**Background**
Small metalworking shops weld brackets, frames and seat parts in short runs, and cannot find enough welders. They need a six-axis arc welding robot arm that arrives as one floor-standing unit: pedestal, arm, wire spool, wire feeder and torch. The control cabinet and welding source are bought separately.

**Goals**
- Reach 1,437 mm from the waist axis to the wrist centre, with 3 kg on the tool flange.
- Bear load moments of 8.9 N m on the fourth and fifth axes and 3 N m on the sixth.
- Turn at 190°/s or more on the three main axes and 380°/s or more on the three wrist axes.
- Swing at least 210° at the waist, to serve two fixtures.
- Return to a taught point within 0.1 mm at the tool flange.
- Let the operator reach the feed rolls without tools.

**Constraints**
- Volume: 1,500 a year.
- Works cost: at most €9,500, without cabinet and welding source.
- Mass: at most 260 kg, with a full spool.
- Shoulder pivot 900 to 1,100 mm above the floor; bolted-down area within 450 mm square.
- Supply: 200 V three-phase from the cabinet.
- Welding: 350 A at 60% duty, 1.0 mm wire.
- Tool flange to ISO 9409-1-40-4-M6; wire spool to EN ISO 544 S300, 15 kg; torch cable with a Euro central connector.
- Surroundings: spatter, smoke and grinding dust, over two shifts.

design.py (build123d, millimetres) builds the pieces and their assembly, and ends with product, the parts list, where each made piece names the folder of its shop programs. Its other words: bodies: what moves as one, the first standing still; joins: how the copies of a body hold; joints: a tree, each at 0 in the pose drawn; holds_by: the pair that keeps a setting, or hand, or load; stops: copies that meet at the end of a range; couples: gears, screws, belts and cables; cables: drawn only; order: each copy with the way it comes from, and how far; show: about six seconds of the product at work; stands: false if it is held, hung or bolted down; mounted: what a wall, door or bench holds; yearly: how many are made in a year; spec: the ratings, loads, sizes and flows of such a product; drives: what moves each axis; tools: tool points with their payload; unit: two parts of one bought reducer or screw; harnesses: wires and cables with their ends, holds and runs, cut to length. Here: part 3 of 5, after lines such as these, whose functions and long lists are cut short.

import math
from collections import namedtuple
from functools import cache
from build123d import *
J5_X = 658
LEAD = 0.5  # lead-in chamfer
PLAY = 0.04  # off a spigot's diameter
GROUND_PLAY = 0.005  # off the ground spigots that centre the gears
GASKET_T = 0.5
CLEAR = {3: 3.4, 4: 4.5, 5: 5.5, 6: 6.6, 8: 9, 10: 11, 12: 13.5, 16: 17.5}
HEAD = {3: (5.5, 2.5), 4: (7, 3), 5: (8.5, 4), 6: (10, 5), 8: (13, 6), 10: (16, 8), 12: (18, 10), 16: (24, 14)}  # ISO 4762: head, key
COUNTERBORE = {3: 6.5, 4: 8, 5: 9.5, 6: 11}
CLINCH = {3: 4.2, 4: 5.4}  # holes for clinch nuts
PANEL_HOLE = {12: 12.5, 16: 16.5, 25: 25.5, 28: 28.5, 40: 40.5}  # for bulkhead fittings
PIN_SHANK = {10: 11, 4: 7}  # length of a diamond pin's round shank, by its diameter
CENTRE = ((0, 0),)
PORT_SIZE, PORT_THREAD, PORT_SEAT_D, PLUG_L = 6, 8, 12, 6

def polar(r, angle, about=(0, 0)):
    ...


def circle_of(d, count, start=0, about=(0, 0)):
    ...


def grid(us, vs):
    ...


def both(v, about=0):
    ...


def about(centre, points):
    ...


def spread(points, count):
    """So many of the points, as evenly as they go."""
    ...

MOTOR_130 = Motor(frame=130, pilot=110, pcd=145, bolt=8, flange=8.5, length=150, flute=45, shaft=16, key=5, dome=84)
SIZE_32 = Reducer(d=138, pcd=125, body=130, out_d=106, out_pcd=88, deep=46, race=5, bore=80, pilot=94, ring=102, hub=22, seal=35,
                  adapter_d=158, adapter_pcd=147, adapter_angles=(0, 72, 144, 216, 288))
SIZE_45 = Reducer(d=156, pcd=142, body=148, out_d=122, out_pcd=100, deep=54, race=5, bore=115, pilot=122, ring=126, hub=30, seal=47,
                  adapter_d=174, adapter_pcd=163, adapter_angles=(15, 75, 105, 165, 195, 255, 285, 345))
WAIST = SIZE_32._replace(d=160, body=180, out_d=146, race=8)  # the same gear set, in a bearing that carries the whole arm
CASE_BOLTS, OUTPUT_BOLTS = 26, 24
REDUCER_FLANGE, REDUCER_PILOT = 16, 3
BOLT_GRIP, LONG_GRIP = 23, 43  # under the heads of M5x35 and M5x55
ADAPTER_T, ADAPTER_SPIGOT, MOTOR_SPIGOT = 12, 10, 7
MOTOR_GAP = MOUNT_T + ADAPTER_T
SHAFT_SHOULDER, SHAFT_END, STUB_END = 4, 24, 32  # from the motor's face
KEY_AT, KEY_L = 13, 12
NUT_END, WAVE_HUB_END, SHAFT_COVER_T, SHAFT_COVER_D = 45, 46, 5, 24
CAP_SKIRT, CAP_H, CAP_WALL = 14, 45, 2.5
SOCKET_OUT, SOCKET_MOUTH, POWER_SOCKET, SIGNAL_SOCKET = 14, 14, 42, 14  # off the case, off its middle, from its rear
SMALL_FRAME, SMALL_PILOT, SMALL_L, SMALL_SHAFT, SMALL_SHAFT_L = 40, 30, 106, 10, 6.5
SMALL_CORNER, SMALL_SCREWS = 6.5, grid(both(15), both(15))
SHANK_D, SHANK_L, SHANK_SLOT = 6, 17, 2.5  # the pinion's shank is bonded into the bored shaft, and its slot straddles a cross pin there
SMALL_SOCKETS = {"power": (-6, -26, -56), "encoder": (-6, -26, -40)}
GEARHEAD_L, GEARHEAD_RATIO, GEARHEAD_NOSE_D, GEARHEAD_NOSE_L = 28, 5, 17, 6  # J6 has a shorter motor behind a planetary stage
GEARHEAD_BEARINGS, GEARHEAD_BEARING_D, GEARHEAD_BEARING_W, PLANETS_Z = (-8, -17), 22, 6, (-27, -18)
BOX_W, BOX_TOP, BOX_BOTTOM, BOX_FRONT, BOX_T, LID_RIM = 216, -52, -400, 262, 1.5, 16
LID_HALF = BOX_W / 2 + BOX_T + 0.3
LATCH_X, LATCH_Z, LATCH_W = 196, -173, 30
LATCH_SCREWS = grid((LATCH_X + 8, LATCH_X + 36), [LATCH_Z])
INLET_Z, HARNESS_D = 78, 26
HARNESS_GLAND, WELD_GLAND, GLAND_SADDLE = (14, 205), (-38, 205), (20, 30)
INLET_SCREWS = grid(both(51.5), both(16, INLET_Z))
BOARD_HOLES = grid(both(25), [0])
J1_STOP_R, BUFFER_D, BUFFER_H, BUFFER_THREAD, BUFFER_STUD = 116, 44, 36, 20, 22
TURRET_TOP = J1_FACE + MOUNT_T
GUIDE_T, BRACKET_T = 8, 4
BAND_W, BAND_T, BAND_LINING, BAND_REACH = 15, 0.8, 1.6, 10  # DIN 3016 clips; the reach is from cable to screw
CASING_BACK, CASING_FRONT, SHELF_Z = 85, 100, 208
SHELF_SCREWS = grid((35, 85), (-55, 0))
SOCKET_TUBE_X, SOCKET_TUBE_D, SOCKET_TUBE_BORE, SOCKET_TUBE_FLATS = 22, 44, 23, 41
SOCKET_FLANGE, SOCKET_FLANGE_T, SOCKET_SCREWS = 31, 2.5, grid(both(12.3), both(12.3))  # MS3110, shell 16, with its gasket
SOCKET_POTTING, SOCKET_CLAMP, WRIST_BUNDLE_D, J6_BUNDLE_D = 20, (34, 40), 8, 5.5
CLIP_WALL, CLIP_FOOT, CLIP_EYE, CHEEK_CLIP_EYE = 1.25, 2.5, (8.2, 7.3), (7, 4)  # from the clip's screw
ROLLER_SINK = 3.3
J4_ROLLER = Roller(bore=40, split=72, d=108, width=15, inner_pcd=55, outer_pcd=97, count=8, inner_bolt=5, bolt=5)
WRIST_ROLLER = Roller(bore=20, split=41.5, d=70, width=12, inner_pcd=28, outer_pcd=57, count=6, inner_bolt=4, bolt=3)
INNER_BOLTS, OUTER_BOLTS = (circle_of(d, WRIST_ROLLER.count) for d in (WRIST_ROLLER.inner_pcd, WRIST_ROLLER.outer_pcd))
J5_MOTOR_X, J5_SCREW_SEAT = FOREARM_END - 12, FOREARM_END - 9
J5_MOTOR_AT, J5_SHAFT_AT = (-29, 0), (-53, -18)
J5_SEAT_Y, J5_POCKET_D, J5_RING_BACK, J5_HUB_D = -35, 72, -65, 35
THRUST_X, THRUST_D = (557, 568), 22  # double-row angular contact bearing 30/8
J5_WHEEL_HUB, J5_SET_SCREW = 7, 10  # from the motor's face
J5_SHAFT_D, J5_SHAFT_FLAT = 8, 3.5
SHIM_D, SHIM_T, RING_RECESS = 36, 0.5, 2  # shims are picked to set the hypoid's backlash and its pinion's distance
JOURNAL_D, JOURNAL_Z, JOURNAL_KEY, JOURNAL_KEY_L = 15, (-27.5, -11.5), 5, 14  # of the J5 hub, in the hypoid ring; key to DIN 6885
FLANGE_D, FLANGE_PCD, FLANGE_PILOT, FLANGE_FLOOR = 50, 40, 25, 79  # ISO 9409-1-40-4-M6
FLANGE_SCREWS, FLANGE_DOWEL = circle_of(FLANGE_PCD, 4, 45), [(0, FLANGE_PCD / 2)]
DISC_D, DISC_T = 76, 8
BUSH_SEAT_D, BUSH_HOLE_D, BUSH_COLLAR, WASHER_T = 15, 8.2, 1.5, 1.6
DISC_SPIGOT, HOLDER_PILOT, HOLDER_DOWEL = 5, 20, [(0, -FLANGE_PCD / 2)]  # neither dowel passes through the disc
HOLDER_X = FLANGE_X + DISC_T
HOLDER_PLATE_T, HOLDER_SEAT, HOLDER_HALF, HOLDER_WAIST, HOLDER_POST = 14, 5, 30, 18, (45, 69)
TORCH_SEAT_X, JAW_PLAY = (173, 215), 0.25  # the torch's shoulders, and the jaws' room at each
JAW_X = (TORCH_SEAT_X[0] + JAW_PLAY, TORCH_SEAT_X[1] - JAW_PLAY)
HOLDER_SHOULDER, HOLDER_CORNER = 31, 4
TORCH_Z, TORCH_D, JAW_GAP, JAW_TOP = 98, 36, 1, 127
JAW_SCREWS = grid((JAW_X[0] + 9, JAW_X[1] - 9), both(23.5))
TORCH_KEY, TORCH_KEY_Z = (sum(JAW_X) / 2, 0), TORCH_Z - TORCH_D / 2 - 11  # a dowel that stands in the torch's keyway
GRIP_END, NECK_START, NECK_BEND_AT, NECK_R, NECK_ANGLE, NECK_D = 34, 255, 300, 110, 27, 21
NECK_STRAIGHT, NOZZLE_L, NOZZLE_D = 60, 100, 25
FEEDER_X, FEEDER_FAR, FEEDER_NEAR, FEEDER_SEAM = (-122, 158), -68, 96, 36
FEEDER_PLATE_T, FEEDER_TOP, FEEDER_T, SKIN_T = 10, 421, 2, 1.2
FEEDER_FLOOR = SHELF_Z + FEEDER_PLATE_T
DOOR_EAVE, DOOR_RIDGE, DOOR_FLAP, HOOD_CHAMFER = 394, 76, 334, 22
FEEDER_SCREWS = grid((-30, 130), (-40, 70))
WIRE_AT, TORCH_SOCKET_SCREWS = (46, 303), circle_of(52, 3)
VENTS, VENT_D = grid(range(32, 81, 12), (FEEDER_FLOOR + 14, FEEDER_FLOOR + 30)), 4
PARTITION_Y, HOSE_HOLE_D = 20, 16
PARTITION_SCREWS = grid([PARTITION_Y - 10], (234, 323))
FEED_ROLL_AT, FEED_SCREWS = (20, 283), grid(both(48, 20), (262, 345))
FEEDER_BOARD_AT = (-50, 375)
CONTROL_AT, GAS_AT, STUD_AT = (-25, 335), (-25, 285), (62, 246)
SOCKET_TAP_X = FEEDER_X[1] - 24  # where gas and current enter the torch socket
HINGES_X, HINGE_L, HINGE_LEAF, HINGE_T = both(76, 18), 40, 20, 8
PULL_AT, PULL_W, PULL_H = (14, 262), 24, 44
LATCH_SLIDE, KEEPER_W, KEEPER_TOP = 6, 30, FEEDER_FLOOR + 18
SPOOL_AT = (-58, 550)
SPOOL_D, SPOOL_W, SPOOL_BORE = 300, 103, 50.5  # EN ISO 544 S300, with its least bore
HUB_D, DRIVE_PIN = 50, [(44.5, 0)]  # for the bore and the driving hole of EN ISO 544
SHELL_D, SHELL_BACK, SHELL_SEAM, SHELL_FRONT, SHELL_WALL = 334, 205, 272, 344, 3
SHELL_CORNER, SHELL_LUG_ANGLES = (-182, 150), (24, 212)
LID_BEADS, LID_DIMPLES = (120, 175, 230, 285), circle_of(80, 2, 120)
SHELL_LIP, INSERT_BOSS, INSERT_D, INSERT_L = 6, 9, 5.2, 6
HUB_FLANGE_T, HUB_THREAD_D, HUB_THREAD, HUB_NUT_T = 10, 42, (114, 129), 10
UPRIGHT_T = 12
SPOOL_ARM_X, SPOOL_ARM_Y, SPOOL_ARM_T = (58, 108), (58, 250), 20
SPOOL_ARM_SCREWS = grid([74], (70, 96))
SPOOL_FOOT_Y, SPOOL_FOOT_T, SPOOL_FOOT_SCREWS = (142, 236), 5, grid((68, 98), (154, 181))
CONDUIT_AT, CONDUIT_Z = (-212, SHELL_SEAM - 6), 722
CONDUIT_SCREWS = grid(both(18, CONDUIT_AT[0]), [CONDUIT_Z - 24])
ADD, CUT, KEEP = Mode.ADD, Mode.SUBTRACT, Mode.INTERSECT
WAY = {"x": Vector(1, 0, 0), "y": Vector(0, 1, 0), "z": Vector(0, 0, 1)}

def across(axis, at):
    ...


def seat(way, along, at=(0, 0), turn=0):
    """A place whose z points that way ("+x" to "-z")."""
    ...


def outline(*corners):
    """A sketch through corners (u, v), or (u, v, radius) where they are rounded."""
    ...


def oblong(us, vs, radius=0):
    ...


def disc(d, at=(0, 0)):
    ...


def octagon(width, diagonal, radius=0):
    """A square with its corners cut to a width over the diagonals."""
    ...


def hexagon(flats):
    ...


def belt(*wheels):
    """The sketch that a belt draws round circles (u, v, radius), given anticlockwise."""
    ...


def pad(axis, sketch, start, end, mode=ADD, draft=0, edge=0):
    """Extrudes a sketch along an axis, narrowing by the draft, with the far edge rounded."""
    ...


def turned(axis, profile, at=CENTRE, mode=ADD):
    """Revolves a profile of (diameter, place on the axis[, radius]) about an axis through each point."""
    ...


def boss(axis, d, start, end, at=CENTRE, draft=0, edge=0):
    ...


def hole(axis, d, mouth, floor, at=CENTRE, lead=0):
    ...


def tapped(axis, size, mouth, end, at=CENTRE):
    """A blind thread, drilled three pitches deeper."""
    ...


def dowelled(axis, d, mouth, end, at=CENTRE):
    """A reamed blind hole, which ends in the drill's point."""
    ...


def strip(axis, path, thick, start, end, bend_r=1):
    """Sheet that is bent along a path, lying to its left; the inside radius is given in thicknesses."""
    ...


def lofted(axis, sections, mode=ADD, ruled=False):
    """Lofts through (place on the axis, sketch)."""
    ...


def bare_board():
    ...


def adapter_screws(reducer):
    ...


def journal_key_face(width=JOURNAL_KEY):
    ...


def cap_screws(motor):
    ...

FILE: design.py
# ======== Torch holder
def make_insulating_disc():
    with BuildPart() as plate:
        back, front, end = FLANGE_PILOT - PLAY, HOLDER_PILOT - PLAY, DISC_T + DISC_SPIGOT
        turned("z", [(0, -DISC_SPIGOT), (back - 1, -DISC_SPIGOT), (back, LEAD - DISC_SPIGOT), (back, 0), (DISC_D, 0),
                     (DISC_D, DISC_T), (front, DISC_T), (front, end - LEAD), (front - 1, end), (0, end)])
        hole("z", CLEAR[6], DISC_T, 0, FLANGE_SCREWS)
        hole("z", 6, 0, DISC_T, FLANGE_DOWEL + HOLDER_DOWEL)
    return plate.part


def jaw_groove():
    hole("x", TORCH_D, JAW_X[0] - 1, JAW_X[1] + 1, [(0, TORCH_Z)])


def make_torch_holder():
    with BuildPart() as holder:
        (under, over), back, jaw = HOLDER_POST, HOLDER_X + HOLDER_PLATE_T, TORCH_Z - JAW_GAP
        pad("y", outline((HOLDER_X, -34), (back, -34), (back, under, 7.5), (JAW_X[1], under, 3), (JAW_X[1], jaw), (JAW_X[0], jaw),
                         (JAW_X[0], over, 7.5), (HOLDER_X + 6, over), (HOLDER_X, over - 12)), *both(HOLDER_HALF))
        for side in (-1, 1):  # the post is narrower than plate and jaw
            pad("y", oblong((HOLDER_X, JAW_X[1]), (HOLDER_SHOULDER, over + 9)), side * HOLDER_HALF, side * HOLDER_WAIST, CUT)
        corners = holder.edges().filter_by(Axis.X).filter_by_position(Axis.Z, *both(0.1, HOLDER_SHOULDER)).group_by(Axis.Y)
        fillet(corners[0] + corners[-1], HOLDER_CORNER)
        jaw_groove()
        hole("x", BUSH_HOLE_D, back, HOLDER_X, FLANGE_SCREWS)
        hole("x", BUSH_SEAT_D, back, HOLDER_X + HOLDER_SEAT, FLANGE_SCREWS)
        hole("x", HOLDER_PILOT, back, HOLDER_X)
        hole("x", 6, back, HOLDER_X, HOLDER_DOWEL)
        tapped("z", 5, jaw, jaw - 13, JAW_SCREWS)
        dowelled("z", 4, jaw, TORCH_KEY_Z, [TORCH_KEY])
    return holder.part


def make_torch_clamp():
    with BuildPart() as clamp:
        low = TORCH_Z + JAW_GAP
        pad("x", outline((-HOLDER_HALF, low), (HOLDER_HALF, low), (HOLDER_HALF, JAW_TOP - 13), (HOLDER_HALF - 13, JAW_TOP),
                         (13 - HOLDER_HALF, JAW_TOP), (-HOLDER_HALF, JAW_TOP - 13)), *JAW_X)
        jaw_groove()
        hole("z", CLEAR[5], JAW_TOP, low, JAW_SCREWS)
        hole("z", COUNTERBORE[5], JAW_TOP, low + 12, JAW_SCREWS)
    return clamp.part


# ======== Wire feeder
def make_feeder_plate():
    with BuildPart() as plate:
        pad("z", oblong((FEEDER_SCREWS[0][0] - 15, FEEDER_X[1] - 8), (FEEDER_FAR + 2, FEEDER_NEAR - 17), 8), SHELF_Z, FEEDER_FLOOR)
        for xs, ys in (((-12, 112), (22, 62)), ((104, 136), (-24, 8))):  # lightening windows
            pad("z", oblong(xs, ys, 8), SHELF_Z, FEEDER_FLOOR, CUT)
        hole("z", CLEAR[8], FEEDER_FLOOR, SHELF_Z, SHELF_SCREWS)
        hole("z", 6, FEEDER_FLOOR, SHELF_Z, FEEDER_SCREWS)
    return plate.part


def feeder_inside():
    """What hood and door leave free, seen from the front."""
    far, near, top = FEEDER_FAR + SKIN_T, FEEDER_NEAR - SKIN_T - 1, FEEDER_TOP - SKIN_T
    cut = HOOD_CHAMFER - SKIN_T * (2 - math.sqrt(2))
    return outline((far, FEEDER_FLOOR), (near, FEEDER_FLOOR), (near, DOOR_FLAP - 2), (FEEDER_SEAM - 1, DOOR_FLAP - 2), (FEEDER_SEAM - 1, top), (far + cut, top, 3), (far, top - cut, 3))

def make_feeder_frame():
    with BuildPart() as frame:
        back, front = FEEDER_X
        strip("y", [(back, FEEDER_TOP), (back, FEEDER_FLOOR), (front, FEEDER_FLOOR), (front, FEEDER_TOP)], FEEDER_T, FEEDER_FAR, FEEDER_NEAR)
        pad("x", feeder_inside(), back - 1, front + 1, KEEP)
        far = FEEDER_FAR + SKIN_T
        for z in HOOD_TABS:  # tabs for the hood, between relief slots
            pad("x", oblong((far - 1, far + 3 * FEEDER_T), both(12 + FEEDER_T, z)), back - 1, front + 1, CUT)
            strip("z", [(back, far + 20), (back, far), (back + 20, far)], FEEDER_T, *both(12, z))
            strip("z", [(front - 20, far), (front, far), (front, far + 20)], FEEDER_T, *both(12, z))
        hole("y", CLINCH[3], far, far + FEEDER_T, HOOD_TAB_SCREWS)
        hole("z", CLEAR[6], FEEDER_FLOOR, FEEDER_FLOOR + 3, FEEDER_SCREWS)
        hole("z", 15, FEEDER_FLOOR, FEEDER_FLOOR + 3, SHELF_SCREWS)
        near, x = FEEDER_NEAR - SKIN_T, PULL_AT[0]  # keeper: the door shuts against it, and its latch catches behind it
        pad("z", oblong(both(KEEPER_W / 2 + FEEDER_T, x), (near - 3 * FEEDER_T, near)), FEEDER_FLOOR, FEEDER_FLOOR + 3, CUT)
        strip("x", [(near - 10, FEEDER_FLOOR), (near, FEEDER_FLOOR), (near, KEEPER_TOP)], FEEDER_T, *both(KEEPER_W / 2, x))
        hole("x", CLEAR[3], back, front, PARTITION_SCREWS)
        hole("x", 30.5, front, front - 3, [WIRE_AT])
        hole("x", VENT_D, front, front - 3, VENTS)
        hole("x", CLINCH[4], front, front - 3, about(WIRE_AT, TORCH_SOCKET_SCREWS))
        for thread, at in ((12, WIRE_AT), (16, CONTROL_AT), (12, GAS_AT), (28, STUD_AT)):
            hole("x", PANEL_HOLE[thread], back, back + 3, [at])
    return frame.part


HOOD_TABS = (290, 375)
HOOD_TAB_SCREWS = grid((FEEDER_X[0] + 13, FEEDER_X[1] - 13), HOOD_TABS)


def hinge_screws(side):
    return [(x + u, FEEDER_SEAM + side * 12) for x in HINGES_X for u in both(12)]


def make_feeder_hood():
    with BuildPart() as hood:
        strip("x", [(FEEDER_SEAM - 0.5, FEEDER_TOP), (FEEDER_FAR + HOOD_CHAMFER, FEEDER_TOP), (FEEDER_FAR, FEEDER_TOP - HOOD_CHAMFER), (FEEDER_FAR, FEEDER_FLOOR)], SKIN_T, *FEEDER_X)
        hole("z", CLINCH[3], FEEDER_TOP, FEEDER_TOP - 2, hinge_screws(-1))
        hole("y", CLEAR[3], FEEDER_FAR, FEEDER_FAR + SKIN_T, HOOD_TAB_SCREWS)
    return hood.part


def make_feeder_partition():
    with BuildPart() as wall:
        faces = PARTITION_Y, PARTITION_Y - FEEDER_T
        back, front, edge = FEEDER_X[0] + FEEDER_T, FEEDER_X[1] - FEEDER_T, PARTITION_Y - 18
        strip("z", [(front, edge), (front, PARTITION_Y), (back, PARTITION_Y), (back, edge)], FEEDER_T, FEEDER_FLOOR + 2 * FEEDER_T + 0.5, FEEDER_TOP - 25)
        hole("y", 64, *faces, [FEED_ROLL_AT])
        hole("y", HOSE_HOLE_D, *faces, [(SOCKET_TAP_X, WIRE_AT[1])])  # way for the gas hose
        hole("x", CLINCH[3], back, front, PARTITION_SCREWS)
        hole("y", CLINCH[4], *faces, FEED_SCREWS)
        hole("y", CLEAR[3], *faces, about(FEEDER_BOARD_AT, BOARD_HOLES))
    return wall.part


def make_feeder_door():
    with BuildPart() as door:
        (back, front), bend = FEEDER_X, 2.5 * SKIN_T
        strip("x", [(FEEDER_NEAR, FEEDER_FLOOR), (FEEDER_NEAR, DOOR_EAVE), (DOOR_RIDGE, FEEDER_TOP), (FEEDER_SEAM + 0.5, FEEDER_TOP)], SKIN_T, back + bend, front - bend)
        strip("z", [(front, DOOR_RIDGE), (front, FEEDER_NEAR), (back, FEEDER_NEAR), (back, DOOR_RIDGE)], SKIN_T, DOOR_FLAP, DOOR_EAVE - bend)
        flap = outline((FEEDER_SEAM + 0.5, DOOR_FLAP), (FEEDER_NEAR - bend, DOOR_FLAP), (FEEDER_NEAR - bend, DOOR_EAVE + 4), (DOOR_RIDGE, FEEDER_TOP - 1), (FEEDER_SEAM + 0.5, FEEDER_TOP - 1))
        pad("x", flap, front, front - SKIN_T)
        pad("x", flap, back, back + SKIN_T)
        pad("y", oblong(both(PULL_W / 2 - 2, PULL_AT[0]), both(PULL_H / 2 - 2, PULL_AT[1]), 1), FEEDER_NEAR, FEEDER_NEAR - 2, CUT)
        hole("z", CLINCH[3], FEEDER_TOP, FEEDER_TOP - 2, hinge_screws(1))
    return door.part


def make_feeder_board():
    return bare_board()


# ======== Spool carrier and cover
def make_spool_arm():
    with BuildPart() as arm:
        pad("z", oblong(SPOOL_ARM_X, SPOOL_ARM_Y), TURRET_TOP, TURRET_TOP + SPOOL_ARM_T)
        hole("z", CLEAR[10], TURRET_TOP + SPOOL_ARM_T, TURRET_TOP, SPOOL_ARM_SCREWS)
        hole("z", 6, TURRET_TOP + SPOOL_ARM_T, TURRET_TOP, SPOOL_FOOT_SCREWS)
        tapped("y", 8, SPOOL_ARM_Y[1], SPOOL_ARM_Y[1] - 16, [(sum(SPOOL_ARM_X) / 2, TURRET_TOP + SPOOL_ARM_T / 2)])
    return arm.part


def make_spool_foot():
    with BuildPart() as foot:
        pad("z", oblong(SPOOL_ARM_X, SPOOL_FOOT_Y, 2), 0, SPOOL_FOOT_T)
        hole("z", CLEAR[6], SPOOL_FOOT_T, 0, SPOOL_FOOT_SCREWS)
    return foot.part


HUB_SCREWS = circle_of(70, 3, 90)


def make_spool_upright():
    with BuildPart() as upright:
        foot, (x, z), faces = TURRET_TOP + SPOOL_ARM_T + SPOOL_FOOT_T, SPOOL_AT, (SHELL_BACK, SHELL_BACK - UPRIGHT_T)
        left, right = both(32, CONDUIT_AT[0])
        pad("y", outline((SPOOL_ARM_X[0] + 2, foot), (SPOOL_ARM_X[1] - 2, foot), (SPOOL_ARM_X[1] - 2, foot + 62, 20), (x + 35, z + 50, 40), (right, CONDUIT_Z - 10, 8),
                         (left, CONDUIT_Z - 10, 8), (left, CONDUIT_Z - 42, 8), (x - 45, z - 45, 40), (SPOOL_ARM_X[0] + 2, foot + 18, 10)), *faces)
        hole("y", CLEAR[6], *faces, about(SPOOL_AT, HUB_SCREWS))
        hole("y", 6, *faces, CONDUIT_SCREWS)
    return upright.part


def make_conduit_bracket():
    with BuildPart() as bracket:
        y = SHELL_BACK - UPRIGHT_T - BRACKET_T
        strip("x", [(SHELL_FRONT - 22, CONDUIT_Z - 14), (SHELL_FRONT - 36, CONDUIT_Z), (y, CONDUIT_Z), (y, CONDUIT_Z - 36)], BRACKET_T, *both(40, CONDUIT_AT[0]))
        hole("y", CLEAR[6], y, y + BRACKET_T, CONDUIT_SCREWS)
        hole("z", PANEL_HOLE[12], CONDUIT_Z, CONDUIT_Z - BRACKET_T, [CONDUIT_AT])
    return bracket.part


def spool_shell(end, wall=0):
    """One half of the cover about the spool's axis, from the seam to its end; with a wall, the room in it."""
    with BuildPart() as shell:
        way, r = math.copysign(1, end - SHELL_SEAM), SHELL_D / 2 - wall
        (u, v), floor = SHELL_CORNER, end - way * wall
        boss("y", 2 * r, SHELL_SEAM, floor, draft=2, edge=16 - wall)
        pad("y", outline((-50, v - wall, 6), (u + wall, v - wall, 10 - wall), (-160 + wall, 20, 6), (-50, 20, 6)), SHELL_SEAM, floor - way * 20, draft=2, edge=5 - wall)  # wire outlet
        if not wall:
            for angle, length in zip(SHELL_LUG_ANGLES, (52, 16)):  # ribbed lugs
                pad("y", Rot(0, 0, angle) * oblong((r - 2, r + 14), both(32), 1), SHELL_SEAM, SHELL_SEAM + way * 4, draft=1)
                for rib in (*both(29), *both(11)):
                    lofted("y", [(SHELL_SEAM + way, Rot(0, 0, angle) * oblong((r - 5, r + 12), both(1.5, rib))),
                                 (SHELL_SEAM + way * length, Rot(0, 0, angle) * oblong((r - 6, r + 5), both(0.9, rib)))], ruled=True)
            for d in LID_BEADS if way > 0 else ():  # stiffening beads
                turned("y", [(d - 5, end - 0.5), (d + 5, end - 0.5), (d + 2, end + 1), (d - 2, end + 1)])
    return shell.part


SHELL_SCREWS = [polar(SHELL_D / 2 + 7.5, a) for a in SHELL_LUG_ANGLES]


def shell_half(end):
    with BuildPart() as half:
        add(spool_shell(end))
        add(spool_shell(end, SHELL_WALL), mode=CUT)
        hole("y", CLEAR[4], *both(5, SHELL_SEAM), SHELL_SCREWS)
    return half.part


def wire_notch():
    with BuildPart() as notch:
        u = CONDUIT_AT[0] - SPOOL_AT[0]
        pad("z", outline((u - 8, SHELL_SEAM), (u - 7, SHELL_SEAM - 13, 4), (u + 7, SHELL_SEAM - 13, 4), (u + 8, SHELL_SEAM)), *both(6, SHELL_CORNER[1]))
    return notch.part


def lid_rebate():
    with BuildPart() as rebate:
        boss("y", SHELL_D - SHELL_WALL, SHELL_SEAM, SHELL_SEAM + SHELL_LIP + 0.5, draft=2)
    return rebate.part


def case_lip():
    """Enters the lid's rebate, and carries the lid while its screws are out."""
    with BuildPart() as lip:
        inner, outer, top = SHELL_D - 2 * SHELL_WALL, SHELL_D - SHELL_WALL - 0.3, SHELL_SEAM + SHELL_LIP
        turned("y", [(inner, SHELL_SEAM), (outer, SHELL_SEAM), (outer - 0.5, top), (inner + 0.2, top)])
        pad("y", outline((0, 0), polar(SHELL_D, 108), polar(SHELL_D, 174)), SHELL_SEAM, top, CUT, draft=-2)  # none at the wire outlet
    return lip.part


def make_spool_case():
    with BuildPart() as case:
        add(shell_half(SHELL_BACK))
        add(case_lip())
        end, floor = SHELL_SEAM - INSERT_BOSS, SHELL_SEAM - INSERT_BOSS + INSERT_L + 1
        boss("y", 11, SHELL_SEAM - 4, end, SHELL_SCREWS, draft=2)
        turned("y", [(0, end), (INSERT_D + 0.05, end), (INSERT_D - 0.05, floor), (0, floor)], SHELL_SCREWS, CUT)  # for heat-set inserts
        hole("y", 10.6, SHELL_BACK, SHELL_BACK + SHELL_WALL, HUB_SCREWS)  # for the spacers that take the screws' pull
        add(wire_notch(), mode=CUT)
    return case.part


def make_spool_lid():
    with BuildPart() as lid:
        add(shell_half(SHELL_FRONT))
        add(lid_rebate(), mode=CUT)
        hole("y", 22, SHELL_FRONT, SHELL_FRONT - SHELL_WALL)
        hole("y", 6, SHELL_FRONT, SHELL_FRONT - 1, LID_DIMPLES, lead=0.8)
    return lid.part


def socket_heights(motor):
    return motor.length - POWER_SOCKET, motor.length - SIGNAL_SOCKET


def motor_case(motor):
    with BuildPart() as case:
        half, end = motor.frame / 2, motor.length
        pad("z", octagon(motor.frame, motor.pcd + 2.6 * motor.bolt, 3), 0, motor.flange)
        for less, start, stop in ((0, motor.flange, 24), (1.5, 24, end - 28), (0, end - 28, end)):  # front shield, stator, brake housing
            pad("z", octagon(motor.frame - less, motor.frame - 2 - less, 5), start, stop)
        d = motor.pilot - PLAY
        turned("z", [(0, 0), (d, 0), (d, LEAD - MOTOR_SPIGOT), (d - 2 * LEAD, -MOTOR_SPIGOT), (d - 10, -MOTOR_SPIGOT), (d - 10, -3), (0, -3)])
        for z, d, thread in zip(socket_heights(motor), (22, 16), (17, 12)):  # angled sockets for power and encoder
            pad("x", oblong(both(d / 2), both(d / 2, z), 2), half - 2, half + SOCKET_OUT + d / 2)
            boss("y", thread, 0, SOCKET_MOUTH, [(half + SOCKET_OUT, z)])
        hole("z", 2.6 * motor.bolt, motor.flange, motor.flute, circle_of(motor.pcd, 4, 45))  # flutes over the flange's bolts
        hole("z", motor.frame * 0.55, 12, end - 8)
        hole("z", motor.shaft + 4.1, -3, end)
        hole("z", CLEAR[motor.bolt], 0, motor.flange, circle_of(motor.pcd, 4, 45))
        tapped("z", 3, end, end - 8, cap_screws(motor))
    return case.part


def motor_rotor(motor):
    with BuildPart() as rotor:
        journal, magnets, end = motor.shaft + 4, motor.frame * 0.55 - 1.5, motor.length
        turned("z", [(0, -STUB_END), (6, -STUB_END), (6, -SHAFT_END), (motor.shaft - 0.02, -SHAFT_END), (motor.shaft - 0.02, -SHAFT_SHOULDER), (journal, -SHAFT_SHOULDER),
                     (journal, 12.1), (magnets, 12.1), (magnets, end - 32.1), (journal, end - 32.1), (journal, end + 10), (0, end + 10)])
        pad("x", key_face(motor.key - 0.02), motor.shaft / 2 - 0.6 * motor.key, motor.shaft, CUT)  # keyway P9
    return rotor.part


def motor_brake(motor):
    with BuildPart() as brake:
        boss("z", motor.frame * 0.55, motor.length - 32, motor.length - 8)
        hole("z", motor.shaft + 4.1, 0, motor.length)
    return brake.part


def motor_encoder(motor):
    with BuildPart() as encoder:
        boss("z", 54, motor.length, motor.length + 32, edge=3)
        hole("z", motor.shaft + 4.1, motor.length, motor.length + 11)
    return encoder.part


def key_face(width):
    return belt(*[(0, z, width / 2) for z in both((KEY_L - width) / 2, -KEY_AT)])


def shaft_key(motor):  # DIN 6885 A
    with BuildPart() as key:
        pad("x", key_face(motor.key), motor.shaft / 2 - 0.6 * motor.key, motor.shaft / 2 + 0.4 * motor.key)
    return key.part


def make_journal_key():  # DIN 6885 A
    with BuildPart() as key:
        pad("y", journal_key_face(), JOURNAL_D / 2 - 0.6 * JOURNAL_KEY, JOURNAL_D / 2 + 0.4 * JOURNAL_KEY)
    return key.part


def small_frame():
    return oblong(both(SMALL_FRAME / 2), both(SMALL_FRAME / 2), SMALL_CORNER)


def small_case(face):
    """With brake and encoder in its rear end; the shaft points to +z."""
    pad("z", small_frame(), face, -SMALL_L, edge=1)
    for x, y, z in SMALL_SOCKETS.values():
        pad("x", oblong((y - 4, -SMALL_FRAME / 2 + 1), both(7.5, z), 1), x, x - 7)
    hole("z", 21, face - 8, -SMALL_L + 48)
    hole("z", SMALL_SHAFT + 0.1, face + 3, -SMALL_L + 10)


def small_rotor(face, end):
    boss("z", SMALL_SHAFT - 0.02, end, -SMALL_L + 12)
    boss("z", 20, face - 8.1, -SMALL_L + 48.1)


def shank_socket():
    hole("z", SHANK_D, SMALL_SHAFT_L, SMALL_SHAFT_L - SHANK_L - 1)
    boss("x", SHANK_SLOT - 0.02, *both(SHANK_D / 2 + 1), [(0, SMALL_SHAFT_L - SHANK_L + 1.1)])  # cross pin


def make_wrist_motor():
    with BuildPart() as case:
        boss("z", SMALL_PILOT - PLAY, 0, 2.5)
        small_case(0)
        tapped("z", 3, 0, -9, SMALL_SCREWS)
    return case.part


def make_wrist_rotor():
    with BuildPart() as rotor:
        small_rotor(0, SMALL_SHAFT_L)
        shank_socket()
    return rotor.part


def make_j6_motor():
    with BuildPart() as case:
        small_case(-GEARHEAD_L)
    return case.part


def make_j6_rotor():  # its end is the sun, whose teeth are left plain
    with BuildPart() as rotor:
        small_rotor(-GEARHEAD_L, PLANETS_Z[1] - 3)
    return rotor.part


def make_gearhead_case():
    """The shaft's seal lies in its nose."""
    with BuildPart() as case:
        d = GEARHEAD_NOSE_D - 2 * GROUND_PLAY
        pad("z", small_frame(), 0, -GEARHEAD_L)
        turned("z", [(0, 0), (d, 0), (d, GEARHEAD_NOSE_L - LEAD), (d - 1, GEARHEAD_NOSE_L), (0, GEARHEAD_NOSE_L)])
        hole("z", SMALL_SHAFT + 0.1, GEARHEAD_NOSE_L, -GEARHEAD_L)
        hole("z", GEARHEAD_BEARING_D - 3, GEARHEAD_BEARINGS[0] + GEARHEAD_BEARING_W + 0.3, -GEARHEAD_L)
        for z in GEARHEAD_BEARINGS:
            hole("z", GEARHEAD_BEARING_D, z, z + GEARHEAD_BEARING_W)
        hole("z", 33, GEARHEAD_BEARINGS[1], -GEARHEAD_L)
        tapped("z", 3, 0, -9, SMALL_SCREWS)
    return case.part


def make_gearhead_shaft():  # with carrier and planets as one disc
    with BuildPart() as shaft:
        boss("z", SMALL_SHAFT, SMALL_SHAFT_L, PLANETS_Z[1])
        boss("z", 32, *PLANETS_Z)
        hole("z", SMALL_SHAFT + 0.2, PLANETS_Z[0], PLANETS_Z[1] - 2.5)
        shank_socket()
    return shaft.part


# ======== Bought: reducers, drawn from the face that is bolted to the motor's side
def ring_groove(d, z, way):
    turned("z", [(d, z), (d + 5.4, z), (d + 5.4, z + way * 1.5), (d, z + way * 1.5)], mode=CUT)


def raceway(reducer, d):
    """The crossed roller's vee on a diameter, from the output's side."""
    low = 9 - reducer.deep
    return [(d, low), (d + 2 * reducer.race, low + reducer.race), (d, low + 2 * reducer.race)]


def reducer_case(reducer):
    """Circular spline and the outer ring of the crossed roller bearing."""
    with BuildPart() as case:
        end, pilot, vee = 5 - reducer.deep, reducer.pilot - PLAY, raceway(reducer, reducer.out_d + 0.1)
        d, ceiling = vee[-1][0], vee[-1][1] + 3
        turned("z", [(reducer.bore + 1, REDUCER_PILOT), (pilot, REDUCER_PILOT), (pilot, 0), (reducer.d, 0), (reducer.d, -REDUCER_FLANGE), (reducer.body, -REDUCER_FLANGE),
                     (reducer.body, end), (d, end), *vee, (d, ceiling), (reducer.bore + 1, ceiling)])
        hole("z", 5, 0, -REDUCER_FLANGE, circle_of(reducer.pcd, CASE_BOLTS))
        ring_groove(reducer.ring, 0, -1)
    return case.part


def reducer_output(reducer):
    """Flexspline on the bearing's inner ring; spent grease leaves through its middle."""
    with BuildPart() as output:
        face, d, cup = -reducer.deep, reducer.out_d - PLAY, reducer.bore
        vee = raceway(reducer, d)
        top = vee[-1][1] + 2
        turned("z", [(0, face), (d, face), *vee, (d, top), (cup + 0.6, top), (cup + 0.6, -1), (cup - 1.4, -1), (cup - 1.4, face + 22), (0, face + 22)])
        tapped("z", 5, face, face + 14, circle_of(reducer.out_pcd, OUTPUT_BOLTS))
        hole("z", 8, face, face + 22)
        ring_groove(56, face, 1)
    return output.part


def wave_generator(motor, reducer):
    """Drawn from the motor's face."""
    with BuildPart() as wave:
        top, d = -MOTOR_GAP + 4, reducer.bore - 1.6
        turned("z", [(motor.shaft, -SHAFT_SHOULDER), (reducer.hub - 2, -SHAFT_SHOULDER), (reducer.hub, -SHAFT_SHOULDER - 2), (reducer.hub, top), (d - 24, top), (d - 24, top - 6),
                     (d, top - 6), (d, top - 19), (SHAFT_COVER_D + 4, top - 19), (SHAFT_COVER_D + 4, -WAVE_HUB_END), (motor.shaft, -WAVE_HUB_END)])
        pad("z", oblong((0, motor.shaft / 2 + 0.4 * motor.key + 0.2), both(motor.key / 2)), 0, -WAVE_HUB_END, CUT)
    return wave.part


def make_hypoid_ring():
    """Drawn from its back; the teeth lie in the raised rim."""
    with BuildPart() as ring:
        face, teeth = J5_SEAT_Y - WRIST_ROLLER.width - SHIM_T - J5_RING_BACK, J5_SHAFT_AT[0] - 5.2 - J5_RING_BACK
        turned("z", [(JOURNAL_D, RING_RECESS), (37, RING_RECESS), (37, 0), (70, 0), (70, teeth), (52, teeth), (48, 6), (42, 6), (SHIM_D, 10), (SHIM_D, face),
                     (JOURNAL_D + 1, face), (JOURNAL_D, face - LEAD)])
        hole("z", CLEAR[WRIST_ROLLER.inner_bolt], 0, face, INNER_BOLTS)
        pad("z", oblong(both(JOURNAL_KEY / 2 + 0.015), (0, JOURNAL_D / 2 + 0.4 * JOURNAL_KEY + 0.3)), 0, face, CUT)  # keyway D10
    return ring.part


def make_hypoid_pinion():  # the pair's teeth are left plain
    """Drawn from the J5 motor's seat."""
    with BuildPart() as pinion:
        neck, shoulder, tip = J5_WHEEL_HUB + 1.2, THRUST_X[1] - J5_MOTOR_X, J5_X - 18.5 - J5_MOTOR_X
        turned("z", [(0, 3.6), (6, 3.6), (6, neck), (J5_SHAFT_D, neck), (J5_SHAFT_D, shoulder), (10, shoulder), (10, tip - 1), (8, tip), (0, tip)])
        pad("z", oblong((J5_SHAFT_FLAT, 5), both(5)), neck, 15, CUT)
    return pinion.part


# ======== Bought: bearings, seals and fasteners
def roller_outer(roller):
    """Crossed roller bearing; the small ones have counterbores, the large one threads."""
    with BuildPart() as ring:
        d, mid = roller.split + 0.1, roller.width / 2
        turned("z", [(d, 0), (roller.d - 1, 0), (roller.d, LEAD), (roller.d, roller.width - LEAD), (roller.d - 1, roller.width),
                     (d, roller.width), (d, mid + 3), (d + 6, mid), (d, mid - 3)])
        bolts = circle_of(roller.outer_pcd, roller.count)
        hole("z", roller.bolt if roller is J4_ROLLER else CLEAR[roller.bolt], 0, roller.width, bolts)
        if roller is not J4_ROLLER:
            hole("z", COUNTERBORE[3], roller.width, roller.width - ROLLER_SINK, bolts)
    return ring.part


def roller_inner(roller):
    with BuildPart() as ring:
        d, mid = roller.split, roller.width / 2
        turned("z", [(roller.bore, 0), (d, 0), (d, mid - 3), (d + 6, mid), (d, mid + 3), (d, roller.width), (roller.bore, roller.width)])
        hole("z", CLEAR[roller.inner_bolt], 0, roller.width, circle_of(roller.inner_pcd, roller.count))
    return ring.part


def sleeve(bore, d, length):
    with BuildPart() as ring:
        turned("z", [(bore, 0), (d, 0), (d, length), (bore, length)])
    return ring.part


def angular_ring(race, seat_d):
    """A ring of the double-row bearing, between its races and its seat."""
    with BuildPart() as ring:
        width = THRUST_X[1] - THRUST_X[0]
        turned("z", [(seat_d, 0), (race, 0), (race, 2), (race + 2, 4), (race + 2, width - 4), (race, width - 2), (race, width), (seat_d, width)])
    return ring.part


NEEDLE_BEARING_BORE = 10  # shaft diameter, inside the needles
NEEDLE_BEARING_OD = 14  # outside diameter, once pressed in
NEEDLE_BEARING_L = 10  # width
NEEDLE_BEARING_NEEDLE = 1.5  # needle diameter
NEEDLE_BEARING_N = 18  # needles
NEEDLE_BEARING_WALL = 0.5  # cup wall


def make_needle_bearing_cup():
    with BuildPart() as cup:
        Cylinder(NEEDLE_BEARING_OD / 2, NEEDLE_BEARING_L)
        fillet(cup.edges().filter_by(GeomType.CIRCLE), 0.8 * NEEDLE_BEARING_WALL)  # drawn and rolled over
        Cylinder(NEEDLE_BEARING_OD / 2 - NEEDLE_BEARING_WALL, NEEDLE_BEARING_L - 2 * NEEDLE_BEARING_WALL, mode=Mode.SUBTRACT)
        Cylinder(NEEDLE_BEARING_BORE / 2 + 0.2 * NEEDLE_BEARING_NEEDLE, NEEDLE_BEARING_L, mode=Mode.SUBTRACT)  # the lips keep the cage in
    return Pos(0, 0, NEEDLE_BEARING_L / 2) * cup.part


def make_needle_bearing_needles():
    middle, room = (NEEDLE_BEARING_BORE + NEEDLE_BEARING_NEEDLE) / 2, NEEDLE_BEARING_L - 2 * NEEDLE_BEARING_WALL
    with BuildPart() as needles:
        Cylinder(middle + 0.25 * NEEDLE_BEARING_NEEDLE, room - 0.2)  # the cage
        Cylinder(middle - 0.2 * NEEDLE_BEARING_NEEDLE, room, mode=Mode.SUBTRACT)
        with PolarLocations(middle, NEEDLE_BEARING_N):
            Cylinder(NEEDLE_BEARING_NEEDLE / 2 - 0.01, room - 0.4 * NEEDLE_BEARING_NEEDLE - 0.6)
    return Pos(0, 0, NEEDLE_BEARING_L / 2) * needles.part


def oil_seal(shaft, d, width):
    with BuildPart() as seal:
        turned("z", [(shaft + 1, width), (d, width), (d, 0), (d - 3, 0), (d - 3, width - 1.5), (shaft + 4, width - 1.5), (shaft + 3, 1), (shaft, 1), (shaft, 2)])
    return seal.part


def o_ring(bore, cord):
    with BuildPart() as ring:
        Torus((bore + cord) / 2, cord / 2)
    return ring.part


def cap_screw(size, length):  # ISO 4762
    with BuildPart() as screw:
        head, key = HEAD[size]
        turned("z", [(0, -length), (size - 1, -length), (size, 0.5 - length), (size, 0), (head, 0), (head, 0.9 * size), (head - 0.2 * size, size), (0, size)])
        pad("z", hexagon(key), size, 0.45 * size, CUT)
    return screw.part


def set_screw(size, length):  # ISO 4026
    with BuildPart() as screw:
        turned("z", [(0, 0), (size, 0), (size, 0.4 - length), (size - 0.8, -length), (0, -length)])
        pad("z", hexagon(size / 2), 0, -size / 2, CUT)
    return screw.part


def dowel(d, length):  # ISO 2338
    with BuildPart() as pin:
        turned("z", [(0, 0), (0.8 * d, 0), (d, 0.1 * d), (d, length - 0.1 * d), (0.8 * d, length), (0, length)])
    return pin.part


def diamond_pin(d, length, shank_d):
    """Its shank is r6. Its upper half is relieved, and locates along x only."""
    with BuildPart() as pin:
        add(dowel(d, length))
        boss("z", shank_d, 0.1 * d, PIN_SHANK[d])
        out, foot, ridge = 0.6 * d, 0.08 * d, 0.42 * d
        for side in (-1, 1):
            pad("z", outline((-out, side * foot), (0, side * ridge), (out, side * foot), (out, side * out), (-out, side * out)), PIN_SHANK[d], length, CUT)
    return pin.part


def hex_nut(size, flats, height):
    with BuildPart() as nut:
        pad("z", hexagon(flats), 0, height)
        hole("z", size, 0, height)
    return nut.part


def clinch_nut(size, d, height):
    with BuildPart() as nut:
        turned("z", [(size, height), (d, height), (d, 0), (CLINCH[size], 0), (CLINCH[size], -0.9), (size, -0.9)])
    return nut.part


def make_insert():  # without its knurl, which melts 0.2 into the boss all round
    return sleeve(4, INSERT_D, -INSERT_L)


def make_circlip():  # DIN 471, 17 x 1
    with BuildPart() as clip:
        add(sleeve(16.2, 20.8, 1))
        pad("z", oblong((0, 12), both(1.5)), 0, 1, CUT)
    return clip.part


def make_stop_buffer():
    """A steel pin with a collar, in a polyurethane sleeve 9 thick."""
    with BuildPart() as buffer:
        boss("z", BUFFER_D, 0, BUFFER_H, edge=2)
        boss("z", BUFFER_THREAD, 0, -BUFFER_STUD)
        pad("z", hexagon(14), BUFFER_H, BUFFER_H - 10, CUT)
    return buffer.part


def make_grease_plug():
    with BuildPart() as plug:
        boss("z", PORT_SEAT_D - 2, 0, 3, edge=0.5)
        boss("z", PORT_SIZE, 0, -PLUG_L)
        pad("z", hexagon(3), 3, -1, CUT)
    return plug.part


def make_insulating_bush():
    with BuildPart() as bush:
        turned("z", [(6.2, BUSH_COLLAR), (BUSH_SEAT_D - 0.5, BUSH_COLLAR), (BUSH_SEAT_D - 0.5, 0), (8, 0), (8, 1 - HOLDER_SEAT), (6.2, 1 - HOLDER_SEAT)])
    return bush.part


# ======== Bought: electrics of the base
def make_inlet_socket():
    """Bulkhead housing of size 16B with its insert and two locking levers."""
    with BuildPart() as socket:
        pad("z", oblong(both(56.5), both(21.5), 4), 0, 4)
        pad("z", oblong(both(46.5), both(21.5), 5), 4, 28)
        pad("z", oblong(both(42), both(17), 3), 0, -6)
        for side in (-1, 1):
            pad("y", outline((-24, 10, 3), (24, 10, 3), (24, 44, 3), (18, 44), (18, 18), (-18, 18), (-18, 44), (-24, 44, 3)), side * 21.5, side * 24.5)
        hole("z", CLEAR[4], 0, 4, [(u, v - INLET_Z) for u, v in INLET_SCREWS])
    return socket.part


def make_inlet_plug():
    with BuildPart() as plug:
        pad("z", oblong(both(46.5), both(21.5), 5), 28, 92, draft=2, edge=6)
        pad("z", hexagon(32), 92, 100)
        boss("z", 28, 100, 116, edge=4)
    return plug.part


def grommet(bore, d, rim, sheet, lip):
    with BuildPart() as ring:
        turned("z", [(bore, lip, 0.8), (rim, lip, 0.8), (rim, 0), (d, 0), (d, -sheet), (rim, -sheet), (rim, -sheet - lip, 0.8), (bore, -sheet - lip, 0.8)])
    return ring.part


def cable_gland(thread, bore):
    """With a saddle that two screws draw down on the cable."""
    with BuildPart() as gland:
        (start, end), ear = GLAND_SADDLE, bore / 2 + 8
        pad("z", hexagon(thread + 5), 0, 5)
        boss("z", thread + 2, 5, start, edge=2)
        boss("z", thread, 0, -10)
        boss("z", bore + 8, start, end)
        pad("z", oblong(both(4), both(ear + 5), 2), start, end)
        boss("x", 7, 4, 7, grid(both(ear), [(start + end) / 2]), edge=1)
        hole("z", bore, -10, end, lead=1)
    return gland.part


def wire_clip(d, eye):
    with BuildPart() as clip:
        pad("z", oblong(both(4), (-4, eye[0] - 0.7), 1), 0, CLIP_FOOT)
        boss("x", d + 2 * CLIP_WALL, -4, 4, [eye])
        hole("x", d, -4, 4, [eye])
        hole("z", CLEAR[3], 0, CLIP_FOOT)
    return clip.part


def band_eye(d):
    return d / 2 + BAND_REACH, d / 2 + BAND_LINING + BAND_T


def band_clip(d):
    """DIN 3016: a lined steel band, whose two ends the screw draws together."""
    with BuildPart() as clip:
        reach, r = band_eye(d)
        half = BAND_W / 2
        pad("z", outline((-half, -half, half - 1), (half, -half, half - 1), (half, reach), (-half, reach)), 0, 2 * BAND_T)
        boss("x", 2 * r, *both(half + 1.5), [(reach, r)])
        hole("x", d, *both(half + 1.5), [(reach, r)])
        hole("z", 6.4, 0, 2 * BAND_T)
    return clip.part


def make_wrist_socket():
    """Its contacts are potted; behind them two arms carry a saddle clamp."""
    with BuildPart() as socket:
        start, end = SOCKET_CLAMP
        pad("z", oblong(both(SOCKET_FLANGE / 2), both(SOCKET_FLANGE / 2), 3), 0, SOCKET_FLANGE_T)
        boss("z", 25, SOCKET_FLANGE_T, 18, edge=1)
        boss("z", SOCKET_TUBE_BORE - 1, 0, -SOCKET_POTTING)
        for x in both(8):
            pad("z", oblong(both(1.5, x), both(3)), -SOCKET_POTTING, -start)
        boss("z", 20, -start, -end)
        hole("z", WRIST_BUNDLE_D - 0.6, -end, -start, lead=1)
        hole("z", CLEAR[3], 0, SOCKET_FLANGE_T, SOCKET_SCREWS)
    return socket.part


CELLS = grid(both(17.5), (-62, 0.5))  # four D cells


def make_battery_holder():
    with BuildPart() as holder:
        pad("z", oblong(both(37), both(65), 3), 0, 26)
        hole("y", 34.2, -62, 62, grid(both(17.5), [22.1]))
        pad("z", oblong(both(12), both(62)), 6, 26, CUT)
        screws = grid([0], both(45))
        hole("z", CLEAR[4], 0, 6, screws)
        hole("z", 8, 6, 2, screws)
    return holder.part


# ======== Bought: torch, feeder drive and spool
NECK_BEND_END = (NECK_BEND_AT + NECK_R * math.sin(math.radians(NECK_ANGLE)), TORCH_Z - NECK_R * (1 - math.cos(math.radians(NECK_ANGLE))))
NECK_END = polar(NECK_STRAIGHT, -NECK_ANGLE, NECK_BEND_END)
NOZZLE = Pos(NECK_END[0], 0, NECK_END[1]) * Rot(0, 90 + NECK_ANGLE, 0)


def make_torch_body():
    with BuildPart() as torch:
        start, end = TORCH_SEAT_X
        turned("z", [(0, GRIP_END), (31, GRIP_END, 1), (31, GRIP_END + 5), (28, GRIP_END + 6), (39, start - 26), (37, start - 25), (37, start - 22), (41, start - 21), (41, start),
                     (TORCH_D, start), (TORCH_D, end), (42, end), (40, NECK_START - 8), (42, NECK_START - 6), (38, NECK_START, 2), (NECK_D, NECK_START),
                     (NECK_D, NECK_START - 20), (0, NECK_START - 20)])
        pad("y", belt(*[(0, z, 2.01) for z in both(6, TORCH_KEY[0])]), -TORCH_D / 2, 3.5 - TORCH_D / 2, CUT)  # keyway
    return torch.part


def make_torch_neck():
    with BuildPart() as neck:
        with BuildLine(Plane.XZ) as path:
            Line((NECK_START - 20, TORCH_Z), (NECK_BEND_AT, TORCH_Z))
            RadiusArc((NECK_BEND_AT, TORCH_Z), NECK_BEND_END, NECK_R)
            Line(NECK_BEND_END, NECK_END)
        sweep(across("x", NECK_START - 20) * disc(NECK_D, (0, TORCH_Z)), path.line)
    return neck.part


def make_gas_nozzle():
    with BuildPart() as nozzle:
        turned("z", [(0, 0), (NOZZLE_D, 0), (NOZZLE_D, 32), (NOZZLE_D - 3, 33), (NOZZLE_D - 3, 36), (NOZZLE_D, 37), (NOZZLE_D, NOZZLE_L - 25),
                     (NOZZLE_D - 3, NOZZLE_L), (18, NOZZLE_L), (18, 45), (0, 45)])
    return nozzle.part


def make_contact_tip():
    with BuildPart() as tip:
        turned("z", [(0, 45), (14, 45), (14, NOZZLE_L - 32), (8, NOZZLE_L - 30), (8, NOZZLE_L - 10), (5, NOZZLE_L - 1), (0, NOZZLE_L - 1)])
    return tip.part


def make_torch_plug():
    """Euro central connector with its bend guard."""
    with BuildPart() as plug:
        turned("z", [(0, 16), (34, 16), (34, 6), (44, 6, 1), (44, 30, 2), (39, 32), (37, 108), (42, 109), (42, 122, 2), (24, 124), (22, 134), (0, 134)])
        boss("x", 8, 15, 21.5, grid([0], (70, 103)), edge=1.5)  # screws of its shells
    return plug.part


def make_torch_socket():
    """Euro central socket; its guide tube reaches back to the feed rolls."""
    with BuildPart() as socket:
        turned("z", [(0, 16), (34, 16), (34, 2), (62, 2), (62, 0), (30, 0), (30, -34), (8, -34), (8, -76), (0, -76)])
        hole("z", CLEAR[4], 0, 2, TORCH_SOCKET_SCREWS)
    return socket.part

def make_feed_unit():
    """Geared motor with its encoder, plate, wire guides and sprung pressure roll."""
    with BuildPart() as unit:
        (x, z), wire_z, face = FEED_ROLL_AT, WIRE_AT[1], PARTITION_Y + 8
        pad("y", oblong(both(58, x), (z - 30, z + 72), 6), PARTITION_Y, face)
        boss("y", 62, PARTITION_Y, PARTITION_Y - 78, [FEED_ROLL_AT], edge=4)
        for u in both(42, x):
            pad("y", oblong(both(16, u), both(9, wire_z), 2), face, WIRE_AT[0] + 9)
        pad("y", belt((x, wire_z + 16, 9), (x + 34, wire_z + 28, 6), (x - 34, wire_z + 28, 6)), face, WIRE_AT[0] - 6)
        boss("y", 30, face, WIRE_AT[0] + 6, [(x, wire_z + 15.6)])
        hole("y", 10.1, face, PARTITION_Y - 20, [FEED_ROLL_AT])
        hole("y", CLEAR[4], face, PARTITION_Y, FEED_SCREWS)
    return unit.part


def make_feed_roll():
    with BuildPart() as roll:
        y = WIRE_AT[0]
        turned("z", [(0, PARTITION_Y - 19.9), (10, PARTITION_Y - 19.9), (10, y - 6), (40, y - 6), (40, y - 0.8), (38.6, y), (40, y + 0.8), (40, y + 6), (16, y + 6), (16, y + 14), (0, y + 14)])
    return roll.part


def bulkhead(thread, d, length, tail):
    """A fitting whose threaded tail passes through a sheet."""  # without its contacts or its passage
    with BuildPart() as fitting:
        pad("z", hexagon(thread + 6), 0, 5)
        boss("z", d, 5, length, edge=1)
        boss("z", thread, 0, -tail)
    return fitting.part


def make_gas_valve():
    with BuildPart() as valve:
        pad("z", oblong(both(11), both(11), 2), 0, 36)
        boss("y", 28, 0, 32, [(0, 20)], edge=2)
        boss("z", 12, 0, -16)
    return valve.part


def hinge_leaf(knuckles):
    """About its pin, which lies along x."""
    with BuildPart() as leaf:
        pad("z", oblong(both(HINGE_L / 2), (4.2, HINGE_LEAF), 2), -HINGE_T, 0)
        for start, end in knuckles:
            boss("x", 8, start, end)
            pad("x", oblong((0, 5), (-4, 0)), start, end)
        screws = grid(both(12), [12])
        hole("z", CLEAR[3], 0, -HINGE_T, screws)
        hole("z", 6.2, 0, -3.5, screws)
        if len(knuckles) > 1:
            boss("x", 3, *both(HINGE_L / 2))
        else:
            hole("x", 3.1, *both(HINGE_L / 2))
    return leaf.part


def make_lid_latch():  # shut, with its lever and hook as one
    with BuildPart() as latch:
        side, rim, hook = BOX_W / 2, BOX_FRONT - LID_RIM - 1, BOX_FRONT + 2.5
        pad("z", outline((LATCH_X, side), (rim, side), (rim, LID_HALF + 0.5), (BOX_FRONT, LID_HALF + 0.5), (BOX_FRONT, side - 6), (hook, side - 6),
                         (hook, side + 12, 2), (LATCH_X, side + 15, 3)), *both(LATCH_W / 2, LATCH_Z))
        hole("y", CLEAR[3], side, side + 4, LATCH_SCREWS)
        hole("y", COUNTERBORE[3], side + 16, side + 4, LATCH_SCREWS)
    return latch.part


SLIDER_HALF, SLIDER_ENDS, PAWL_HALF, PAWL_FACE = 8.2, (-10, 18), 6, -SKIN_T - FEEDER_T - 0.1  # the pawl points to +y


def make_latch_frame():
    with BuildPart() as frame:
        pad("z", oblong(both(PULL_W / 2), both(PULL_H / 2), 2), 0, 2, edge=0.8)
        pad("z", oblong(both(PULL_W / 2 - 2), both(PULL_H / 2 - 2), 1), 0, -13)
        pad("z", oblong(both(PULL_W / 2 - 1.6), both(8)), -SKIN_T, -SKIN_T - 2)  # barbs
        pad("x", outline((2 - PULL_H / 2, -SKIN_T), (4.5 - PULL_H / 2, -13), (2 - PULL_H / 2, -13)), *both(PULL_W), CUT)  # bevel, for swinging it in pawl first
        way = (SLIDER_ENDS[0] - LATCH_SLIDE, SLIDER_ENDS[1])
        pad("z", oblong(both(SLIDER_HALF + 0.1), way), 0.6, -11.6, CUT)
        pad("z", oblong(both(SLIDER_HALF - 1), way), 2, 0, CUT)
        pad("y", oblong(both(PAWL_HALF + 0.1), (-9.1, PAWL_FACE + 0.1)), 0, PULL_H / 2, CUT)
    return frame.part


def make_latch_slider():
    """A finger in its undercut pocket draws the pawl back and pulls the door; the ramp lets it slam shut."""
    with BuildPart() as slider:
        (start, end), tip = SLIDER_ENDS, PULL_AT[1] - KEEPER_TOP + 4
        pad("z", oblong(both(SLIDER_HALF), SLIDER_ENDS), 0.5, -11.5)
        pad("x", outline((end, PAWL_FACE), (tip, PAWL_FACE), (tip, PAWL_FACE - 0.7), (tip - 4.5, -9), (end, -9)), *both(PAWL_HALF))
        pad("x", outline((end - 2, 1), (end - 2, -10), (start + 2, -10), (start + 2, -1.5), (start + 8, -1.5), (start + 8, 1)), *both(SLIDER_HALF - 1.2), CUT)
    return slider.part


def make_hub_spindle():
    with BuildPart() as spindle:
        turned("z", [(0, 0), (86, 0), (86, HUB_FLANGE_T), (30, HUB_FLANGE_T), (30, 12), (20, 12), (20, 122), (30, 122), (30, 128), (0, 128)])
        hole("z", 6, 0, HUB_FLANGE_T, [(u, -v) for u, v in HUB_SCREWS])
    return spindle.part


def make_hub_sleeve():
    with BuildPart() as hub:
        start, end = HUB_THREAD
        turned("z", [(20.1, 12), (104, 12), (104, 16), (HUB_D, 16), (HUB_D, start - 12), (HUB_THREAD_D, start),
                     (HUB_THREAD_D, end), (32, end), (32, 122), (20.1, 122)])
        boss("z", 9, 16, 30, DRIVE_PIN, edge=3)
    return hub.part


def make_hub_nut():
    with BuildPart() as nut:
        pad("z", octagon(72, 72, 6), 0, HUB_NUT_T)
        hole("z", HUB_THREAD_D, 0, HUB_NUT_T)
    return nut.part


def make_wire_spool():
    with BuildPart() as spool:
        turned("z", [(SPOOL_BORE, 0), (SPOOL_D, 0), (SPOOL_D, 5), (SPOOL_D - 20, 5), (SPOOL_D - 20, SPOOL_W - 5), (SPOOL_D, SPOOL_W - 5), (SPOOL_D, SPOOL_W), (SPOOL_BORE, SPOOL_W)])
        hole("z", 10, 0, 20, DRIVE_PIN)
    return spool.part


# ======== Where each copy goes, in the order of assembly
Copy = namedtuple("Copy", "name piece body place")
COPIES, JOINS, SCREW_SIZES = [], [], set()


def places(piece):
    return [copy.place for copy in COPIES if copy.piece == piece]


def spot(frame, *point):
    return [round(v, 4) for v in (frame * Pos(*point)).position]


def heading(frame, *vector):
    return [round(v, 8) for v in ((frame * Pos(*vector)).position - frame.position).normalized()]


def toward(frame, way="+z"):
    return heading(frame, *(WAY[way[1]] * (1 if way[0] == "+" else -1)))


def put(piece, body, where, way="+z", travel=60):
    """A step that adds copies of a piece, which come from that way of their own frame."""
    names = []
    for place in where if isinstance(where, list) else [where]:
        names.append(f"{piece}-{len(places(piece)) + 1}")
        COPIES.append(Copy(names[-1], piece, body, place))
    return {"put": names, "from": toward(place, way), "travel": travel}


def together(*steps):
    return {**steps[0], "put": [name for step in steps for name in step["put"]]}


def last(piece):
    return f"{piece}-{len(places(piece))}"


def joined(step, piece, how):
    JOINS.extend([name, last(piece), how] for name in step["put"])
    return step


def screws(size, length, body, frame, way, along, points=CENTRE, travel=0):
    """Class 12.9. In the arm they are set with medium threadlocker, which also seals threads that open into a gear case."""
    SCREW_SIZES.add((size, length))
    return put(f"Screw M{size}x{length}", body, [frame * seat(way, along, point) for point in points], travel=travel or length + 5)


def clinch_nuts(size, sheet, body, frame, way, along, points):
    return joined(put(f"Clinch nut M{size}", body, [frame * seat(way, along, point) for point in points], travel=30), sheet, "press")


def plug(body, frame, port):
    return put("Grease plug", body, frame * seat(port.way, port.face, port.at), travel=15)


def dowels(size, piece, body, frame, way, along, points):
    return joined(put(f"Dowel {size}", body, [frame * seat(way, along, point) for point in points], travel=30), piece, "press")


def locating_pins(size, diamond, piece, body, frame, way, along, points):
    """A round pin, and a diamond pin that is free along the line between the two."""
    first, second = (seat(way, along, point) for point in points)
    line = (first.inverse() * second).position
    place = frame * second * Rot(0, 0, math.degrees(math.atan2(line.Y, line.X)) - 90)
    return [dowels(size, piece, body, frame, way, along, points[:1]), joined(put(diamond, body, place, travel=30), piece, "press")]


def aside(step, frame, way, distance=120):
    """The step's copies are brought in from the side, and then set down."""
    return {"put": step["put"], "path": [[step["travel"] * v for v in step["from"]], [distance * v for v in toward(frame, way)]]}


def group(name, steps, frame, way, travel=80):
    return [{"group": name, "steps": steps}, {"put": ["@" + name], "from": toward(frame, way), "travel": travel}]


def up(frame, z):
    return frame * Pos(0, 0, z)


def flipped(frame, z=0):
    return frame * seat("-z", z)


def servo(kind, body, rotor, face, motor, turn=0):
    """A motor with its red cap and its key."""
    cap = "J2 encoder cap" if motor is MOTOR_130 else "Encoder cap"
    return [together(put(f"Motor {kind}", body, face), put(f"Rotor {kind}", rotor, face * Rot(0, 0, turn)), put(f"Brake {kind}", body, face), put(f"Encoder {kind}", body, face)),
            put(cap, body, up(face, motor.length)),
            screws(3, 20, body, face, "+z", motor.length + CAP_SKIRT, cap_screws(motor)),
            joined(put(f"Key {kind}", rotor, face * Rot(0, 0, turn), "+x", 10), f"Rotor {kind}", "press")]


def main_drive(axis, body, mount, face, motor, reducer):
    """Motor, adapter and wave generator are built on the bench, and go in as a unit."""
    kind, rotor = motor.frame, f"{axis} rotor"
    wave = {WAIST: "Waist wave generator", SIZE_45: "Wave generator 45", SIZE_32: "Wave generator 32"}[reducer]
    adapter = "J2 adapter" if reducer is SIZE_45 else "Motor adapter"
    unit = [*servo(kind, body, rotor, face, motor),
            put(f"O-ring G{motor.pilot}", body, up(face, -1.2), "-z"),
            put(adapter, body, up(mount, MOTOR_GAP), "-z"),
            screws(motor.bolt, 16 if motor.bolt == 6 else 20, body, face, "+z", motor.flange, circle_of(motor.pcd, 4, 45)),
            joined(put(f"Oil seal {reducer.hub}", body, up(face, -ADAPTER_T - ADAPTER_SPIGOT), "-z"), adapter, "press"),
            put(f"O-ring G{reducer.bore - 5}", body, up(face, 5 - ADAPTER_T - ADAPTER_SPIGOT), "-z"),
            put("Draw nut", rotor, face, "-z"),
            put(wave, rotor, face, "-z"),
            put("Shaft gasket", rotor, flipped(face, -WAVE_HUB_END)),
            put("Shaft cover", rotor, flipped(face, -WAVE_HUB_END - GASKET_T)),
            put("Sealing washer", rotor, flipped(face, -WAVE_HUB_END - GASKET_T - SHAFT_COVER_T)),
            screws(4, 16, rotor, face, "-z", -WAVE_HUB_END - GASKET_T - SHAFT_COVER_T - 1)]
    return [*group(f"{axis} drive", unit, face, "+z", 70), aside(screws(5, 20, body, mount, "+z", MOTOR_GAP, adapter_screws(reducer), motor.length + 70), mount, "-x", 200)]


def case_bolts(body, mount, reducer, count):
    return screws(5, 35, body, mount, "+z", BOLT_GRIP, spread(circle_of(reducer.pcd, CASE_BOLTS), count))


def output_bolts(body, mount, reducer, grip, count):
    return screws(5, grip + 12, body, mount, "-z", -reducer.deep - grip, spread(circle_of(reducer.out_pcd, OUTPUT_BOLTS), count))


def bearing(name, outer_body, inner_body, place, way="+z", travel=60):
    return together(put(f"{name} outer ring", outer_body, place, way, travel), put(f"{name} inner ring", inner_body, place, way, travel))
